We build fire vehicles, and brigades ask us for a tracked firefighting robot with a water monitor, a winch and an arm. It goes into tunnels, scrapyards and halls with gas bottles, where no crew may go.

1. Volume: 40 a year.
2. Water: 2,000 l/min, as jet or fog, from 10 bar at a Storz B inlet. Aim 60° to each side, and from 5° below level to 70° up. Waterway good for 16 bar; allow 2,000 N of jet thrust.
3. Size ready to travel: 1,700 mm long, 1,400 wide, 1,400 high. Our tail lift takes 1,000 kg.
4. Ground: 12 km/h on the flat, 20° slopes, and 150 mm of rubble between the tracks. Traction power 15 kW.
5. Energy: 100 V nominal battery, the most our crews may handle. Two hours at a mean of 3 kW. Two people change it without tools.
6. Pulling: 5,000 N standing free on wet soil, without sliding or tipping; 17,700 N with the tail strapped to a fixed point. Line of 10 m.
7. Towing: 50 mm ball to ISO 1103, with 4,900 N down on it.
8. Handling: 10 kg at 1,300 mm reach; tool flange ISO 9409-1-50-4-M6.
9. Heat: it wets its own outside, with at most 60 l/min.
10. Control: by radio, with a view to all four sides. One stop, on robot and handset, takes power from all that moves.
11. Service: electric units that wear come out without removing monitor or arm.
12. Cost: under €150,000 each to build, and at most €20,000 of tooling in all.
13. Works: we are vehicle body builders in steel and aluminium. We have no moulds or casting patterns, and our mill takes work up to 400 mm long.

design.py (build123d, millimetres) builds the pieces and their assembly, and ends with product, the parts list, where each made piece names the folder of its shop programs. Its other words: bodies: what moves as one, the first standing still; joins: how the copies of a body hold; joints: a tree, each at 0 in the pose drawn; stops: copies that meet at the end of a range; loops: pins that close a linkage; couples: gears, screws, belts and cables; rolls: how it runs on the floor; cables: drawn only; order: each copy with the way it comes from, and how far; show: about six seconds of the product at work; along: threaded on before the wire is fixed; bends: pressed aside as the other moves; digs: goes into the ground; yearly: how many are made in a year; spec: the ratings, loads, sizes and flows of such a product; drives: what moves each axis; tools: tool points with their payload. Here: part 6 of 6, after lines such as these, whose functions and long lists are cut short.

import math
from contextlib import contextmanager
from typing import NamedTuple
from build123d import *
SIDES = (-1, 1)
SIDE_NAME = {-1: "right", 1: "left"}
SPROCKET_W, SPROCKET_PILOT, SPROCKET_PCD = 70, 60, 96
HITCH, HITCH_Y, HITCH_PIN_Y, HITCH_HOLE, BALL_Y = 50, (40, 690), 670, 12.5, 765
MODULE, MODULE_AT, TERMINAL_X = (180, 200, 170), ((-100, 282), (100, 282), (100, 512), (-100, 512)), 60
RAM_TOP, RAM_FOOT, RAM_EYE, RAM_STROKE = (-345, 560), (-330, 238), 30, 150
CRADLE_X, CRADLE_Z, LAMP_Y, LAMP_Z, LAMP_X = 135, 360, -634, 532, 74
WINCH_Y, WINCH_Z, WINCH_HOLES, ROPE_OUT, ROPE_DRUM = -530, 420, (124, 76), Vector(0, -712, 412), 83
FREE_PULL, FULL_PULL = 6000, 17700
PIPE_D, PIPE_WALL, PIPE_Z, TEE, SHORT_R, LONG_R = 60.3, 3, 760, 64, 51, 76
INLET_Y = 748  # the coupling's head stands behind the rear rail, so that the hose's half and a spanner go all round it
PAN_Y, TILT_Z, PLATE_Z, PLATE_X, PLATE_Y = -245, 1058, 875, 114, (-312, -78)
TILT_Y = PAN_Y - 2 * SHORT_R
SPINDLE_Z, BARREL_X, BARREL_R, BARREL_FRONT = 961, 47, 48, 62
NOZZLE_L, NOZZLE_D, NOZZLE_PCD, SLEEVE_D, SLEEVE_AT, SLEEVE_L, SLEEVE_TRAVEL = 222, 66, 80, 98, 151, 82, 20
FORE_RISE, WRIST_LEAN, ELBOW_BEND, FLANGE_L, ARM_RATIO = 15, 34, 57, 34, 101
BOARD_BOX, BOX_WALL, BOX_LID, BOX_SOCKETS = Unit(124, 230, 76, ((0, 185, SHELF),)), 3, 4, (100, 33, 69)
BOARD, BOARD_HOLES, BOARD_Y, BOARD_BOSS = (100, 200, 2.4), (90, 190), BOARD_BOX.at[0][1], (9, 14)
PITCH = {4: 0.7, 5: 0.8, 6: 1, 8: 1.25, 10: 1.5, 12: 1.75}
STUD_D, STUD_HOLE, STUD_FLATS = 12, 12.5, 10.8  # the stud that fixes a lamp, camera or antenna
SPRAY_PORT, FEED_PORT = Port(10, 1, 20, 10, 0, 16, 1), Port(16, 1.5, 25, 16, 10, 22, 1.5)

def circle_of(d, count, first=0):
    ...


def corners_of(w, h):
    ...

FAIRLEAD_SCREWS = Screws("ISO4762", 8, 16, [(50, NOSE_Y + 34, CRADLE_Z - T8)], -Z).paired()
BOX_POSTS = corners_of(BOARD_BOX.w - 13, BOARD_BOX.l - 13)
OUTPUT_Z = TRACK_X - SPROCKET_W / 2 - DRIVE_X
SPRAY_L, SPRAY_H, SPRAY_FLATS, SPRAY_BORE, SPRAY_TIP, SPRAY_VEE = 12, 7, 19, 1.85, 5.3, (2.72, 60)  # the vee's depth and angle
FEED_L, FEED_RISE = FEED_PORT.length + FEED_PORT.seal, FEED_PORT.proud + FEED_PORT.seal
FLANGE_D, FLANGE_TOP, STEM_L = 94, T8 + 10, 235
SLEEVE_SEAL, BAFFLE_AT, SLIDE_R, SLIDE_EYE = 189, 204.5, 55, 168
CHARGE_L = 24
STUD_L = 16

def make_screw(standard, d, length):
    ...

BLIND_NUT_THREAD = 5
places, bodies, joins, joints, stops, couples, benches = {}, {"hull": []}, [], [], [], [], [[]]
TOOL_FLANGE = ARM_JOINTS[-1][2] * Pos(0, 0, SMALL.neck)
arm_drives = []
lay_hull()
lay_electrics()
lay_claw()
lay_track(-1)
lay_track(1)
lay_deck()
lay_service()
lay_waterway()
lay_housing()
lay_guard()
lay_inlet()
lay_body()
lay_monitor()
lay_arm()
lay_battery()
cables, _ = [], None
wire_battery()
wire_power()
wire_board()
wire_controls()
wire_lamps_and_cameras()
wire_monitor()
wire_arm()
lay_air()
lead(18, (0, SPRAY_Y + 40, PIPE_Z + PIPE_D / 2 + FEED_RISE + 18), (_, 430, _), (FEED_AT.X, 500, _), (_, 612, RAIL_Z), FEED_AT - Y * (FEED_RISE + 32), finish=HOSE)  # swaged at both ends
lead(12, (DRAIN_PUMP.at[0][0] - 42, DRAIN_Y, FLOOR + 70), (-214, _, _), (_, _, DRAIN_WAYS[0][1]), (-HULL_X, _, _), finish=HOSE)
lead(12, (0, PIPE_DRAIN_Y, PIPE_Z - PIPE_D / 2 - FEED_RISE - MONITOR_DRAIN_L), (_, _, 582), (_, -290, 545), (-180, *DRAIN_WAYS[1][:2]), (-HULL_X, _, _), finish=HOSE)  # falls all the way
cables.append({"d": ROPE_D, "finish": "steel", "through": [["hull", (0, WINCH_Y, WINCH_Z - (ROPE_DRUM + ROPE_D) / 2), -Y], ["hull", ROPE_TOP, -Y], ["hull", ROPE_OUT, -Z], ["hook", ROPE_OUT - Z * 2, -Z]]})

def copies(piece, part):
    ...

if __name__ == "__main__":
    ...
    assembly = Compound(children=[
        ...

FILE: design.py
        *copies("Cap screw M10x90", make_screw("ISO4762", 10, 90)),  # Cap screw M10x90
        *copies("Button screw M4x8", make_screw("ISO7380", 4, 8)),  # Button screw M4x8
        *copies("Button screw M5x8", make_screw("ISO7380", 5, 8)),  # Button screw M5x8
        *copies("Button screw M5x10", make_screw("ISO7380", 5, 10)),  # Button screw M5x10
        *copies("Button screw M5x12", make_screw("ISO7380", 5, 12)),  # Button screw M5x12
        *copies("Button screw M6x10", make_screw("ISO7380", 6, 10)),  # Button screw M6x10
        *copies("Button screw M6x12", make_screw("ISO7380", 6, 12)),  # Button screw M6x12
    ])

STEEL, STAINLESS, ALLOY, BRONZE = "structural steel S355", "stainless steel 304", "alloy steel 42CrMo4", "phosphor bronze"
MILD, SHEET_AL, BAR_AL = "mild steel S235", "aluminium 5052-H32", "aluminium 6061-T6"
BLACK, CHARCOAL, GUARD, GREY = "#161616 paint", "#29292b paint", "#3a3a3c paint", "#6a6a6c paint"
RED, YELLOW, HOOD_GREY, BRIGHT = "#d01a20 paint", "#dcec3c paint", "#353537 paint", "stainless steel"
ANODISED, GREY_ANODISED = "#222224 anodised aluminium", "#59595b anodised aluminium"
ARM_LIGHT, ARM_DARK, ARM_CAP = "#cfcfd1 paint", "#66676c paint", "#d4d5dc plastic"
DRIVE = "traction motor 100 V 7.5 kW with planetary reducer 16:1 on taper roller bearings, spring brake, resolver and potted leads"
UR10 = "UR10 six-axis arm 48 V with servo motors, strain wave reducers, brakes and encoders"
RAM = "electric cylinder 24 V 100 W, 6 kN moving and 30 kN holding, stroke 150, with self-locking screw, limit switches and built-in CAN driver"
WINCH = f"winch 1.8 t with 24 V 1.5 kW 90 A motor, planetary gearbox, load brake, rope load limiter at {FREE_PULL} N that is switched to {FULL_PULL} N over CAN, reversing contactor and 11 m of swaged steel rope, 6 mm, 36 kN"
GEARMOTOR = "worm gear motor 24 V 20 Nm 7 rpm, self-locking, with absolute CAN encoder"
SLIDE = "linear actuator 24 V 20 W, 1000 N, stroke 20, with limit switches"
MAIN_VALVE = "three-piece ball valve DN50 PN16 with weld ends and 24 V 40 Nm gear motor, with position sensor, limit switches, CAN driver and capacitor that shuts it on loss of power"
AERIAL = "glass-fibre antenna 2.4 GHz on a sprung base, with moulded lead"
IDLER_BEARING = "double-row angular contact ball bearing 3205-2RS, 25 x 52 x 20.6"
ENCLOSURE = "die-cast enclosure IP67, 230 x 124 x 80, with 16 sealed keyed sockets for 24 V"


def made(material, finish, **words):
    return {"material": material, "finish": finish, **words}


def bought(name, finish=None, grams=None, **words):
    return {"bought": name, **({"finish": finish, "grams": grams} if finish else {}), **words}


def thread(male, d, start, end, pitch=None):
    return {"male": male, "d": d, "pitch": pitch or PITCH[d], "from": start, "to": end}


def port_thread(port, male, start, end):
    return [thread(male, port.d, (0, 0, start), (0, 0, end), port.pitch)]


STUD_THREAD = [thread(True, STUD_D, (0, 0, 0), (0, 0, -STUD_L))]
pieces = {
    "Tub": made(STEEL, BLACK),
    "Front wall": made(STEEL, BLACK),
    "Rear wall": made(STEEL, BLACK),
    "Bulkhead": made(STEEL, BLACK),
    "Shelf": made(STEEL, BLACK),
    "Deck frame": made(STEEL, BLACK),
    "Hull rib": made(STEEL, BLACK),
    "Drive seat": made(STEEL, BLACK),
    "Frame pad": made(STEEL, BLACK),
    "Battery rail": made(STEEL, BLACK),
    "Hitch receiver": made(STEEL, BLACK),
    "Hitch beam": made(STEEL, BLACK),
    "Claw lug": made(STEEL, BLACK),
    "Ram lug": made(STEEL, BLACK),
    "Anchor eye": made(STEEL, BLACK),
    "Hatch": made(SHEET_AL, "#8e9092 paint"),
    "Rear hatch": made(MILD, BLACK),
    "Drawer": made(MILD, BLACK),
    "Toe hook": made(STEEL, BLACK),
    "Deck": made(STEEL, CHARCOAL),
    "Pedestal right": made(MILD, CHARCOAL),
    "Pedestal left": made(MILD, CHARCOAL),
    "Pedestal bar": made(STEEL, CHARCOAL),
    "Tray": made(MILD, CHARCOAL),
    "Service lid": made(SHEET_AL, CHARCOAL),
    "Deck lid": made(SHEET_AL, CHARCOAL),
    "Boot ring": made(STAINLESS, BRIGHT),
    "Claw blade": made(STEEL, "zinc steel"),
    "Claw eye": made(STEEL, "zinc steel"),
    "Claw boss": made(STEEL, "zinc steel"),
    "Pivot boss": made(STEEL, BLACK),
    "Pivot bush": made(BRONZE, "bronze"),
    "Pivot pin": made(ALLOY, "zinc steel"),
    "Ram pin": made(ALLOY, "zinc steel"),
    "Frame plate": made(STEEL, BLACK),
    "Outrigger": made(STEEL, BLACK),
    "Outrigger flange": made(STEEL, BLACK),
    "Bogie arm": made(STEEL, BLACK),
    "Tension cheek": made(STEEL, BLACK),
    "Idler cheek": made(STEEL, BLACK),
    "Guide bar": made(STEEL, BLACK),
    "Jack block": made(STEEL, BLACK),
    "Axle housing": made(STEEL, BLACK),
    "Axle": made(ALLOY, "zinc steel"),
    "Idler housing": made(STEEL, BLACK),
    "Idler axle": made(ALLOY, "zinc steel"),
    "Road wheel": made(BAR_AL, ANODISED),
    "Idler wheel": made(BAR_AL, ANODISED),
    "Sprocket plate": made("wear steel 450 HB", BLACK),
    "Sprocket hub": made(STEEL, "zinc steel"),
    "Track cover right": made(SHEET_AL, GREY),
    "Track cover left": made(SHEET_AL, GREY),
    "Cover inset": made(SHEET_AL, GREY),
    "Cover post": made(STEEL, BLACK),
    "Cover stay": made(STEEL, BLACK),
    "Front rail": made(STAINLESS, GUARD),
    "Rear rail": made(STAINLESS, GUARD),
    "Nose frame": made(STAINLESS, GUARD),
    "Loop post right": made(STAINLESS, GUARD),
    "Loop post left": made(STAINLESS, GUARD),
    "Loop brace right": made(STAINLESS, GUARD),
    "Loop brace left": made(STAINLESS, GUARD),
    "Rear loop right": made(STAINLESS, GUARD),
    "Rear loop left": made(STAINLESS, GUARD),
    "Hoop right": made(STAINLESS, GUARD),
    "Hoop left": made(STAINLESS, GUARD),
    "Rear strut": made(STAINLESS, GUARD),
    "Nose strut": made(STAINLESS, GUARD),
    "Rail foot": made(STAINLESS, GUARD),
    "Hoop foot": made(STAINLESS, GUARD),
    "Panel tab": made(STAINLESS, GUARD),
    "Nose plate": made(STAINLESS, GUARD),
    "Back plate": made(STAINLESS, GUARD),
    "Winch cradle": made(STAINLESS, GUARD),
    "Lamp bracket": made(STAINLESS, GUARD),
    "Lamp bezel": made(STAINLESS, BRIGHT),
    "Spray nozzle": made("brass C360", "brass", threads=port_thread(SPRAY_PORT, True, -1.5, -SPRAY_L)),
    "Spray socket": made(STAINLESS, GUARD, threads=port_thread(SPRAY_PORT, False, 0, -SPRAY_PORT.length)),
    "Feed socket": made(STAINLESS, GUARD, threads=port_thread(FEED_PORT, False, 0, -FEED_PORT.length)),
    "Valve socket": made(STAINLESS, BRIGHT, threads=port_thread(FEED_PORT, False, 0, -FEED_PORT.length)),
    "Cheek panel right": made(SHEET_AL, YELLOW),
    "Cheek panel left": made(SHEET_AL, YELLOW),
    "Rear panel right": made(SHEET_AL, RED),

    "Rear panel left": made(SHEET_AL, RED),
    "Skirt right": made(MILD, CHARCOAL),
    "Skirt left": made(MILD, CHARCOAL),
    "Upper housing": made(SHEET_AL, RED),
    "Housing end": made(SHEET_AL, RED),
    "Roof cheek right": made(SHEET_AL, RED),
    "Roof cheek left": made(SHEET_AL, RED),
    "Brow": made(SHEET_AL, RED),
    "Sensor housing": made(SHEET_AL, GUARD),
    "Sensor lid": made(SHEET_AL, GREY),
    "Sensor plate": made(SHEET_AL, GUARD),
    "Bonnet": made(SHEET_AL, YELLOW),
    "Cowl": made(SHEET_AL, YELLOW),
    "Bonnet rib": made(SHEET_AL, YELLOW),
    "Antenna mast": made(STEEL, BLACK),
    "Monitor plate": made(STAINLESS, BRIGHT),
    "Tower leg right": made(STAINLESS, BRIGHT),
    "Tower leg left": made(STAINLESS, BRIGHT),
    "Pan riser": made(STAINLESS, BRIGHT),
    "Stand riser": made(STAINLESS, BRIGHT),
    "Front pipe": made(STAINLESS, BRIGHT),
    "Rear pipe": made(STAINLESS, BRIGHT),
    "Inlet pipe": made(STAINLESS, BRIGHT),
    "Tee flange": made(STAINLESS, BRIGHT),
    "Inlet flange": made(STAINLESS, BRIGHT),
    "Pipe support": made(STAINLESS, BRIGHT),
    "Stand flange": made(STAINLESS, CHARCOAL),
    "Standpipe": made(STAINLESS, CHARCOAL),
    "Roof pipe": made(STAINLESS, BRIGHT),
    "Pan spindle": made(STAINLESS, CHARCOAL),
    "Tilt trunnion": made(STAINLESS, CHARCOAL),
    "Swivel gear": made(BRONZE, "bronze"),
    "Pinion": made("stainless steel 420", BRIGHT),
    "Gear spacer": made(STAINLESS, BRIGHT),
    "Gear case": made(BAR_AL, ANODISED),
    "Gear lid": made(BAR_AL, ANODISED),
    "Barrel block": made(BAR_AL, ANODISED),
    "Tilt spacer": made(STAINLESS, BRIGHT),
    "Tilt bracket": made(STAINLESS, CHARCOAL),
    "Nozzle body": made(BAR_AL, ANODISED),
    "Spider": made(STAINLESS, BRIGHT),
    "Stem guide": made(STAINLESS, BRIGHT),
    "Baffle": made(BAR_AL, GREY_ANODISED, threads=[thread(False, 10, (0, 0, 0), (0, 0, 18))]),
    "Pattern sleeve": made(BAR_AL, GREY_ANODISED),
    "Nozzle shroud": made(SHEET_AL, HOOD_GREY),
    "Shroud cap": made(BAR_AL, GREY_ANODISED),
    "Hood": made(SHEET_AL, HOOD_GREY),
    "Hood cheek right": made(SHEET_AL, HOOD_GREY),
    "Hood cheek left": made(SHEET_AL, HOOD_GREY),
    "Hood floor": made(SHEET_AL, HOOD_GREY),
    "Camera wall": made(SHEET_AL, HOOD_GREY),
    "Battery case": made(MILD, GREY),
    "Battery end": made(MILD, GREY),
    "Module frame": made(MILD, GREY),
    "Battery rim": made(MILD, GREY),
    "Battery gasket": made("foam", "black rubber"),
    "Battery lid": made(SHEET_AL, GREY),
    "Battery face": made(MILD, GREY),
    "Battery handle": made(MILD, GREY),
    "Short busbar": made("copper", "copper"),
    "Long busbar": made("copper", "copper"),
    "Control board": made("FR4", "green plastic"),
    "Track": bought("endless rubber track 300 x 63 x 38 with steel cords and inserts", "#2e2e2e rubber", 26000, material="rubber NR"),
    "Reducer case": bought(DRIVE, CHARCOAL, 15000),
    "Reducer bearing": bought(DRIVE, "steel", 750),
    "Reducer output": bought(DRIVE, "steel", 9500, threads=[thread(False, 10, (u, v, OUTPUT_Z), (u, v, OUTPUT_Z - 21)) for u, v in circle_of(SPROCKET_PCD, 8, 22.5)]),
    "Motor case": bought(DRIVE, "aluminium", 3200),
    "Motor stator": bought(DRIVE, "copper", 11000),
    "Motor rotor": bought(DRIVE, "steel", 7500),
    "Motor bearing": bought(DRIVE, "steel", 130),
    "Motor brake": bought(DRIVE, "zinc steel", 4500),
    "Motor resolver": bought(DRIVE, "black plastic", 350),
    "Wheel bearing inner": bought("BEARING 6204"),
    "Wheel bearing outer": bought("BEARING 6204"),
    "Idler bearing inner": bought(IDLER_BEARING, "steel", 60),
    "Idler bearing outer": bought(IDLER_BEARING, "steel", 120),
    "Swivel bearing inner": bought("stainless ball bearing 6812-2RS, 60 x 78 x 10", "steel", 40),
    "Swivel bearing outer": bought("stainless ball bearing 6812-2RS, 60 x 78 x 10", "steel", 70),
    "Thrust bearing inner": bought("stainless double-row angular contact ball bearing 3812-2RS, 60 x 78 x 14", "steel", 55),
    "Thrust bearing outer": bought("stainless double-row angular contact ball bearing 3812-2RS, 60 x 78 x 14", "steel", 95),
    "Tow ball": bought("detachable tow ball 50, 3.5 t", "zinc steel", 3600),
    "Claw cylinder": bought(RAM, "aluminium", 5200),
    "Claw cylinder rod": bought(RAM, BRIGHT, 900),
    "Winch": bought(WINCH, BLACK, 9500, threads=[thread(False, 8, (u, v, CRADLE_Z - WINCH_Z), (u, v, CRADLE_Z - WINCH_Z + 16)) for u, v in corners_of(*WINCH_HOLES)]),
    "Winch drum": bought(WINCH, "steel", 2800),
    "Fairlead": bought("four-roller fairlead", BLACK, 1100, threads=[thread(False, 8, (x, y, CRADLE_Z), (x, y, CRADLE_Z + 12)) for x, y, _ in FAIRLEAD_SCREWS.points]),
    "Fairlead rollers": bought("four-roller fairlead", "#e4e6ea paint", 600),
    "Hook": bought("forged winch hook with latch, 2 t", "#e4e6ea paint", 380),
    "Short elbow": bought("butt-weld elbow DN50, R 51", BRIGHT, 340, material=STAINLESS),
    "Dark elbow": bought("butt-weld elbow DN50, R 51, painted", CHARCOAL, 340, material=STAINLESS),
    "Long elbow": bought("butt-weld elbow DN50, R 76", CHARCOAL, 510, material=STAINLESS),
    "Return bend": bought("butt-weld return bend DN50, R 51", CHARCOAL, 680, material=STAINLESS),
    "Tee": bought("butt-weld tee DN50", BRIGHT, 750, material=STAINLESS),
    "Storz B coupling": bought("Storz B coupling with weld end", BRIGHT, 1500, material=STAINLESS),
    "Outlet coupling": bought("Storz B coupling with weld end and blind cap", BRIGHT, 1500, material=STAINLESS),
    "Outlet cap": bought("Storz B coupling with weld end and blind cap", "aluminium", 600),
    "Roof coupling": bought("Storz C coupling with weld end and blind cap", "#4a4644 paint", 900, material=STAINLESS),
    "Roof cap": bought("Storz C coupling with weld end and blind cap", BRIGHT, 350),
    "Main valve": bought(MAIN_VALVE, BRIGHT, 4200, material=STAINLESS),
    "Main valve ball": bought(MAIN_VALVE, BRIGHT, 900),
    "Outlet valve": bought("three-piece ball valve DN50 PN16 with weld ends and lever", BRIGHT, 2300, material=STAINLESS),
    "Outlet valve lever": bought("three-piece ball valve DN50 PN16 with weld ends and lever", BRIGHT, 950),
    "Spray valve": bought("solenoid valve 24 V 10 W, 16 bar, with strainer and swaged hose fitting", "brass", 450, threads=port_thread(FEED_PORT, True, 0, -FEED_L)),
    "Hose nipple": bought("swaged hose fitting M16x1.5 with swivel, for 12 hose", "brass", 45, threads=port_thread(FEED_PORT, True, 0, -FEED_L)),
    "Drain valve": bought("automatic drain valve M10x1, 16 bar, opens under 0.3 bar", "brass", 16, threads=port_thread(SPRAY_PORT, True, 0, -SPRAY_L)),
    "Monitor drain": bought("automatic drain valve M16x1.5, 16 bar, opens under 0.3 bar, with swaged hose fitting", "brass", 90, threads=port_thread(FEED_PORT, True, 0, -FEED_L)),
    "Gearmotor": bought(GEARMOTOR, CHARCOAL, 1100),
    "Gearmotor shaft": bought(GEARMOTOR, "steel", 60),
    "Sleeve actuator": bought(SLIDE, CHARCOAL, 380),
    "Sleeve actuator rod": bought(SLIDE, BRIGHT, 60),
    "Stem": bought(f"ROD M10x{STEM_L} stainless"),
    "Cylinder boot": bought("rubber gaiter 50 to 96, with flange and neck clip", "black rubber", 70, material="rubber EPDM"),
    "Sealing washer 10": bought("copper sealing washer DIN 7603 A 10 x 16 x 1", "copper", 1, material="copper"),
    "Sealing washer 16": bought("copper sealing washer DIN 7603 A 16 x 22 x 1.5", "copper", 2.3, material="copper"),
    "Key": bought("parallel key DIN 6885 8 x 5 x 18", "steel", 5),
    "Circlip 20": bought("retaining clip DIN 471 20 x 1.2", "blackened steel", 1.3, material="spring steel", flexible=True),
    "Circlip 16": bought("retaining clip DIN 471 16 x 1", "blackened steel", 0.7, material="spring steel", flexible=True),
    "Circlip 60": bought("stainless retaining clip DIN 471 60 x 2", BRIGHT, 13, material="stainless spring steel 301", flexible=True),
    "Face seal": bought("ORING 60x3"),
    "Case seal": bought("ORING 66x3"),
    "Swivel seal": bought("ORING 55x3"),
    "Lid seal": bought("ORING 65x3"),
    "Sleeve seal": bought("ORING 61x3"),
    "Slit grommet 12": bought("slit grommet, bore 12", "black rubber", 0.8, material="rubber EPDM"),
    "Grommet 10": bought("grommet, bore 10", "black rubber", 0.8, material="rubber EPDM"),
    "Grommet 12": bought("grommet, bore 12", "black rubber", 1, material="rubber EPDM"),
    "Grommet 23": bought("grommet, bore 23", "black rubber", 1.5, material="rubber EPDM"),
    "Grommet 28": bought("grommet, bore 28", "black rubber", 3, material="rubber EPDM"),
    "Grommet 30": bought("grommet, bore 30", "black rubber", 3, material="rubber EPDM"),
    "Grommet 44": bought("grommet, bore 44", "black rubber", 4, material="rubber EPDM"),
    "Grommet 14": bought("grommet, bore 14", "black rubber", 1, material="rubber EPDM"),
    "Grommet 60": bought("grommet, bore 60", "black rubber", 6, material="rubber EPDM"),
    "Dowel": bought("ISO2338 6x16"),
    "Frame dowel": bought("ISO2338 12x30"),
    "Clinch nut M5": bought("CLINCH M5"),
    "Clinch nut M6": bought("CLINCH M6"),
    "Blind nut M5": bought("blind self-clinching nut M5", "zinc steel", 2.5, threads=[thread(False, 5, (0, 0, -0.9), (0, 0, BLIND_NUT_THREAD))]),
    "Hitch pin": bought("shoulder screw ISO 7379 12 x 50, M10", "zinc steel", 68, threads=[thread(True, 10, (0, 0, -HITCH - 2), (0, 0, -HITCH - 16))]),
    "Wing nut": bought("self-locking wing nut M10 with nylon insert", "zinc steel", 30, threads=[thread(False, 10, (0, 0, 0), (0, 0, 13))]),
    "Washer M8": bought("hardened washer DIN 6340, 8.4 x 23 x 4, zinc flake", "zinc steel", 11),
    "Washer M10": bought("hardened washer DIN 6340, 10.5 x 28 x 4, zinc flake", "zinc steel", 17),
    "Lock nut M10": bought("ISO10511 M10 stainless"),
    "Nut M10": bought("ISO4032 M10 stainless"),
    "Nut M12": bought("ISO4032 M12"),
    "Thin nut M12": bought("ISO4035 M12"),
    "Inverter": bought("traction inverter 100 V 200 A with CAN, resolver input and brake output", "aluminium", 3400),
    "Contactor": bought("main contactor 120 V 400 A with 24 V coil, precharge and a 20 A branch fuse", "black plastic", 600),
    "Fuse box": bought("fuse box 150 V with a 400 A and a 40 A fuse", "black plastic", 300),
    "Buffer battery": bought("sealed lithium iron phosphate battery 24 V 10 Ah, 400 A for starting, with protection, thermistor, fuse and remote switch", "black plastic", 3000),
    "Drive contactor": bought("sealed 24 V distribution box with a two-pole 200 A safety contactor and fuses of 125 and 40 A", "black plastic", 900),
    "Board box": bought(ENCLOSURE, "aluminium", 1150, threads=[thread(False, 4, (u, v, z), (u, v, z - depth)) for points, z, depth in ((BOX_POSTS, BOARD_BOX.h, 10), (corners_of(*BOARD_HOLES), BOARD_BOSS[1], 8)) for u, v in points]),
    "Board lid": bought("lid with seal for die-cast enclosure 230 x 124", "aluminium", 300),
    "Converter 24 V": bought("converter 100 V to 24 V 100 A", "aluminium", 3200),
    "Converter 48 V": bought("converter 100 V to 48 V 25 A", "aluminium", 1900),
    "Arm controller": bought("arm control box 48 V, 600 W and 1200 W peak, in a sealed IP66 case", CHARCOAL, 8500),
    "Compressor": bought("air compressor 24 V 120 W with receiver and lens valves", "aluminium", 2600),
    "Drain pump": bought("drain pump 24 V 30 W", "blue plastic", 400),
    "Vehicle controller": bought("vehicle controller 24 V with two-channel safety relay, inclination sensor and CAN", "aluminium", 700),
    "Radio": bought("radio receiver and WLAN router 24 V 10 W", "black plastic", 450),
    "Video computer": bought("video computer with Ethernet switch 24 V 30 W", "aluminium", 1200),
    "Junction box": bought("sealed junction box 24 V with conduit gland", "black plastic", 180),
    "Hood junction box": bought("sealed junction box 24 V with conduit gland and stud", "black plastic", 110, threads=STUD_THREAD),
    "Fan": bought("fan 92 x 25, 24 V 5 W", "black plastic", 110),
    "Cell module": bought("lithium-ion module 25 V 2.2 kWh with thermistors, heating pad, thermostat and thermal fuse", "blue plastic", 13500, threads=[thread(False, 8, (s * TERMINAL_X, 0, MODULE[2]), (s * TERMINAL_X, 0, MODULE[2] - 14)) for s in SIDES]),
    "Battery manager": bought("battery protection and management unit 100 V 400 A with fuse, main and charge switches, insulation monitor and a wake loop fed from the cells", "black plastic", 1100),
    "Cable lug": bought("crimp lug 50 mm2, M8", "copper", 30),
    "Battery plug": bought("sealed blind-mate battery plug 400 A with pilot pins and flange seal", "orange plastic", 260),
    "Battery socket": bought("sealed floating blind-mate battery socket 400 A with pilot pins", "orange plastic", 280),
    "Charge socket": bought("sealed charge socket 22 mm, 120 V 30 A, with pilot pin, flange seal and cap", "black plastic", 70, threads=[thread(True, 22, (0, 0, 0), (0, 0, -CHARGE_L), 1)]),
    "Battery vent": bought("sealed pressure relief vent M12 with membrane", BRIGHT, 25, threads=STUD_THREAD),
    "Camera": bought("driving camera 1080p, 24 V 4 W, with air nozzle and moulded lead", "#c4c4c6 paint", 260, threads=STUD_THREAD),
    "Monitor camera": bought("optical and thermal camera 24 V 6 W, with air nozzle and moulded lead", "#8a6a50 paint", 150, threads=STUD_THREAD),
    "Work lamp": bought("LED lamp 24 V 18 W, 1800 lm, with moulded lead", "#a8aaac paint", 220, threads=STUD_THREAD),
    "Side lamp": bought("LED strip lamp 24 V 18 W, 1800 lm, with moulded lead", "#dcdcde paint", 130, threads=STUD_THREAD),
    "Monitor lamp": bought("LED spot lamp 24 V 18 W, 1800 lm, with moulded lead", "chrome", 90, threads=STUD_THREAD),
    "Flasher": bought("blue LED flasher 24 V 6 W, with moulded lead", "blue plastic", 70, threads=STUD_THREAD),
    "Sensor": bought("ranging sensor with infrared lamp 24 V 8 W, with moulded lead", "#1c2620 plastic", 200, threads=STUD_THREAD),
    "Antenna base": bought(AERIAL, GUARD, 220, threads=STUD_THREAD),
    "Antenna rod": bought(AERIAL, RED, 50),
    "Antenna cap": bought(AERIAL, "black plastic", 8),
    "Stop button": bought("emergency stop switch 22 mm, two channels, 24 V 6 A", "red plastic", 60, threads=[thread(True, 22, (0, 0, 0), (0, 0, -40), 1)]),
    "Key switch": bought("key switch 22 mm, two poles, 24 V 6 A", "black plastic", 55, threads=[thread(True, 22, (0, 0, 0), (0, 0, -40), 1)]),
    "Ring nut": bought("ring nut M22x1", "black plastic", 4, threads=[thread(False, 22, (0, 0, 0), (0, 0, 7), 1)]),
    "Arm foot": bought(UR10, ARM_DARK, 3000),
    "Base joint housing": bought(UR10, ARM_LIGHT, 1500),
    "Upper arm": bought(UR10, ARM_LIGHT, 2200),
    "Arm elbow": bought(UR10, ARM_DARK, 1000),
    "Forearm": bought(UR10, ARM_LIGHT, 1000),
    "Tool flange": bought(UR10, ARM_DARK, 400),
    "Large joint housing": bought(UR10, ARM_DARK, 1500),
    "Large joint cap": bought(UR10, ARM_CAP, 150),
    "Large joint seal": bought(UR10, "#55565a plastic", 50),
    "Large joint reducer": bought(UR10, "steel", 2000),
    "Large joint output": bought(UR10, "steel", 1000),
    "Large joint rotor": bought(UR10, "steel", 800),
    "Large joint stator": bought(UR10, "copper", 1400),
    "Large joint brake": bought(UR10, "zinc steel", 350),
    "Large joint encoder": bought(UR10, "black plastic", 100),
    "Large joint board": bought(UR10, "green plastic", 100),
    "Middle joint housing": bought(UR10, ARM_DARK, 750),
    "Middle joint cap": bought(UR10, ARM_CAP, 80),
    "Middle joint seal": bought(UR10, "#55565a plastic", 20),
    "Middle joint reducer": bought(UR10, "steel", 1000),
    "Middle joint output": bought(UR10, "steel", 500),
    "Middle joint rotor": bought(UR10, "steel", 400),
    "Middle joint stator": bought(UR10, "copper", 700),
    "Middle joint brake": bought(UR10, "zinc steel", 180),
    "Middle joint encoder": bought(UR10, "black plastic", 50),
    "Middle joint board": bought(UR10, "green plastic", 50),
    "Small joint housing": bought(UR10, ARM_DARK, 400),
    "Small joint cap": bought(UR10, ARM_CAP, 40),
    "Small joint seal": bought(UR10, "#55565a plastic", 10),
    "Small joint reducer": bought(UR10, "steel", 540),
    "Small joint output": bought(UR10, "steel", 270),
    "Small joint rotor": bought(UR10, "steel", 220),
    "Small joint stator": bought(UR10, "copper", 380),
    "Small joint brake": bought(UR10, "zinc steel", 90),
    "Small joint encoder": bought(UR10, "black plastic", 30),
    "Small joint board": bought(UR10, "green plastic", 30),
    "Star knob M8x16": bought("self-locking star knob DIN 6336 M8x16", "black plastic", 30, threads=[thread(True, 8, (0, 0, 0), (0, 0, -16))]),
    "Flange bolt M12x20": bought("serrated locking flange bolt DIN 6921 M12x20", "zinc steel", 38, threads=[thread(True, 12, (0, 0, 0), (0, 0, -20))]),
    "Countersunk screw M5x12": bought("ISO10642 M5x12"),
    "Countersunk screw M8x25": bought("ISO10642 M8x25"),
    "Bolt M8x16": bought("ISO4017 M8x16"),
    "Bolt M8x20": bought("ISO4017 M8x20"),
    "Bolt M8x25": bought("ISO4017 M8x25"),
    "Bolt M10x20": bought("ISO4017 M10x20"),
    "Bolt M10x25": bought("ISO4017 M10x25"),
    "Bolt M12x100": bought("ISO4017 M12x100"),
    "Set screw M5x8": bought("ISO4026 M5x8"),
    "Cap screw M4x8": bought("ISO4762 M4x8"),
    "Cap screw M4x12": bought("ISO4762 M4x12"),
    "Cap screw M4x30": bought("ISO4762 M4x30"),
    "Cap screw M5x10": bought("ISO4762 M5x10"),
    "Cap screw M5x12": bought("ISO4762 M5x12"),
    "Cap screw M5x20": bought("ISO4762 M5x20"),
    "Cap screw M6x12": bought("ISO4762 M6x12"),
    "Cap screw M6x16": bought("ISO4762 M6x16"),
    "Cap screw M6x25": bought("ISO4762 M6x25"),
    "Cap screw M6x30": bought("ISO4762 M6x30"),
    "Cap screw M6x40": bought("ISO4762 M6x40"),
    "Cap screw M8x16": bought("ISO4762 M8x16"),
    "Cap screw M8x20": bought("ISO4762 M8x20"),
    "Cap screw M8x25": bought("ISO4762 M8x25 stainless"),
    "Cap screw M8x70": bought("ISO4762 M8x70"),
    "Cap screw M8x100": bought("ISO4762 M8x100"),
    "Cap screw M10x20": bought("ISO4762 M10x20"),
    "Cap screw M10x90": bought("ISO4762 M10x90"),
    "Button screw M4x8": bought("ISO7380 M4x8"),
    "Button screw M5x8": bought("ISO7380 M5x8"),
    "Button screw M5x10": bought("ISO7380 M5x10"),
    "Button screw M5x12": bought("ISO7380 M5x12"),
    "Button screw M6x10": bought("ISO7380 M6x10"),
    "Button screw M6x12": bought("ISO7380 M6x12"),
}
for piece, words in pieces.items():
    if "bought" not in words:
        words["folder"] = piece.lower().replace(" ", "_")

product = {
    "name": "Tracked firefighting robot",
    "yearly": 40,
    "pieces": pieces,
    "bodies": bodies,
    "joins": joins,
    "joints": joints,
    "couples": couples,
    "loops": [{"between": ["claw rod", "claw"], "at": [0, *RAM_FOOT], "axis": [1, 0, 0]}],
    "stops": stops,
    "bends": [["Cylinder boot-1", "Claw cylinder-1"]],
    "rolls": {"along": [0, -1, 0], "wheels": [["right sprocket", "Sprocket plate-1"], ["left sprocket", "Sprocket plate-3"]]},
    "digs": ["Claw blade-1"],
    "drives": [
        # 7.5 kW: the rated torque holds to half speed
        *({"joint": f"{SIDE_NAME[s]} sprocket", "by": [f"Motor stator-{k}", f"Motor rotor-{k}"], "rated": 480, "peak": 1050, "speed": 1820, "brake": True} for k, s in enumerate(SIDES, 1)),
        *({"joint": name, "by": [f"Gearmotor-{k}", f"Gearmotor shaft-{k}"], "rated": 50, "peak": 90, "speed": 15, "brake": True} for k, name in enumerate(("pan", "tilt"), 1)),
        {"joint": "sleeve", "by": ["Sleeve actuator-1", "Sleeve actuator rod-1"], "rated": 1000, "peak": 1250, "speed": 5, "brake": True},
        {"joint": "claw rod", "by": ["Claw cylinder-1", "Claw cylinder rod-1"], "rated": 6000, "peak": 8000, "speed": 6, "brake": True},
        # The full pull, on the first layer of rope and with the tail anchored
        {"joint": "winch drum", "by": ["Winch-1", "Winch drum-1"], "rated": 365, "peak": 420, "speed": 140, "brake": True},
        {"joint": "main valve", "by": ["Main valve-1", "Main valve ball-1"], "rated": 40, "peak": 55, "speed": 10, "brake": True},
        *arm_drives,
    ],
    "tools": [{"on": "Tool flange-1", "at": Plane(TOOL_FLANGE).from_local_coords((0, 0, FLANGE_L)), "payload_kg": 10}],
    "cables": cables,
    "order": benches[0],
    "show": [
        {"move": {"roll": 500}, "seconds": 1.5},
        {"move": {"pan": 50, "tilt": 45, "sleeve": SLEEVE_TRAVEL, "claw rod": RAM_STROKE, "winch drum": 180, "arm base": 60}, "seconds": 1.5},
        {"move": {"pan": -20, "tilt": 25, "shoulder": 55, "elbow": -120}, "seconds": 1.5},
        {"move": {"pan": 20, "sleeve": 0, "shoulder": 45, "elbow": -230, "wrist 1": 70, "wrist 2": 90, "wrist 3": 180, "main valve": 90}, "seconds": 1.5},
    ],
    "spec": {
        "size": [1500, 1200, 1300],
        "grams": 850000,
        "volts": 100,
        "watts": 15000,
        "mates": [["Tool flange-1", "PCD 50"]],
        "flows": [{"of": "water", "bar": 16, "in": [0, INLET_Y + 15, PIPE_Z], "out": [0, TILT_Y - BARREL_FRONT - BAFFLE_AT + 15, TILT_Z + 18], "open": {"main valve": 0}, "shut": {"main valve": 90}, "bore": 14}],
        "loads": [{"on": "Nozzle body-1", "newtons": 2000, "way": [0, 1, 0]}, {"on": "Winch-1", "newtons": FULL_PULL, "way": [0, -1, 0]}, {"on": "Anchor eye-1", "newtons": FULL_PULL, "way": [0, 1, 0]}, {"on": "Tow ball-1", "newtons": 4900, "way": [0, 0, -1]}, {"in": "Rear pipe-1", "bar": 16}, {"in": "Rear rail-1", "bar": 16}],
    },
}
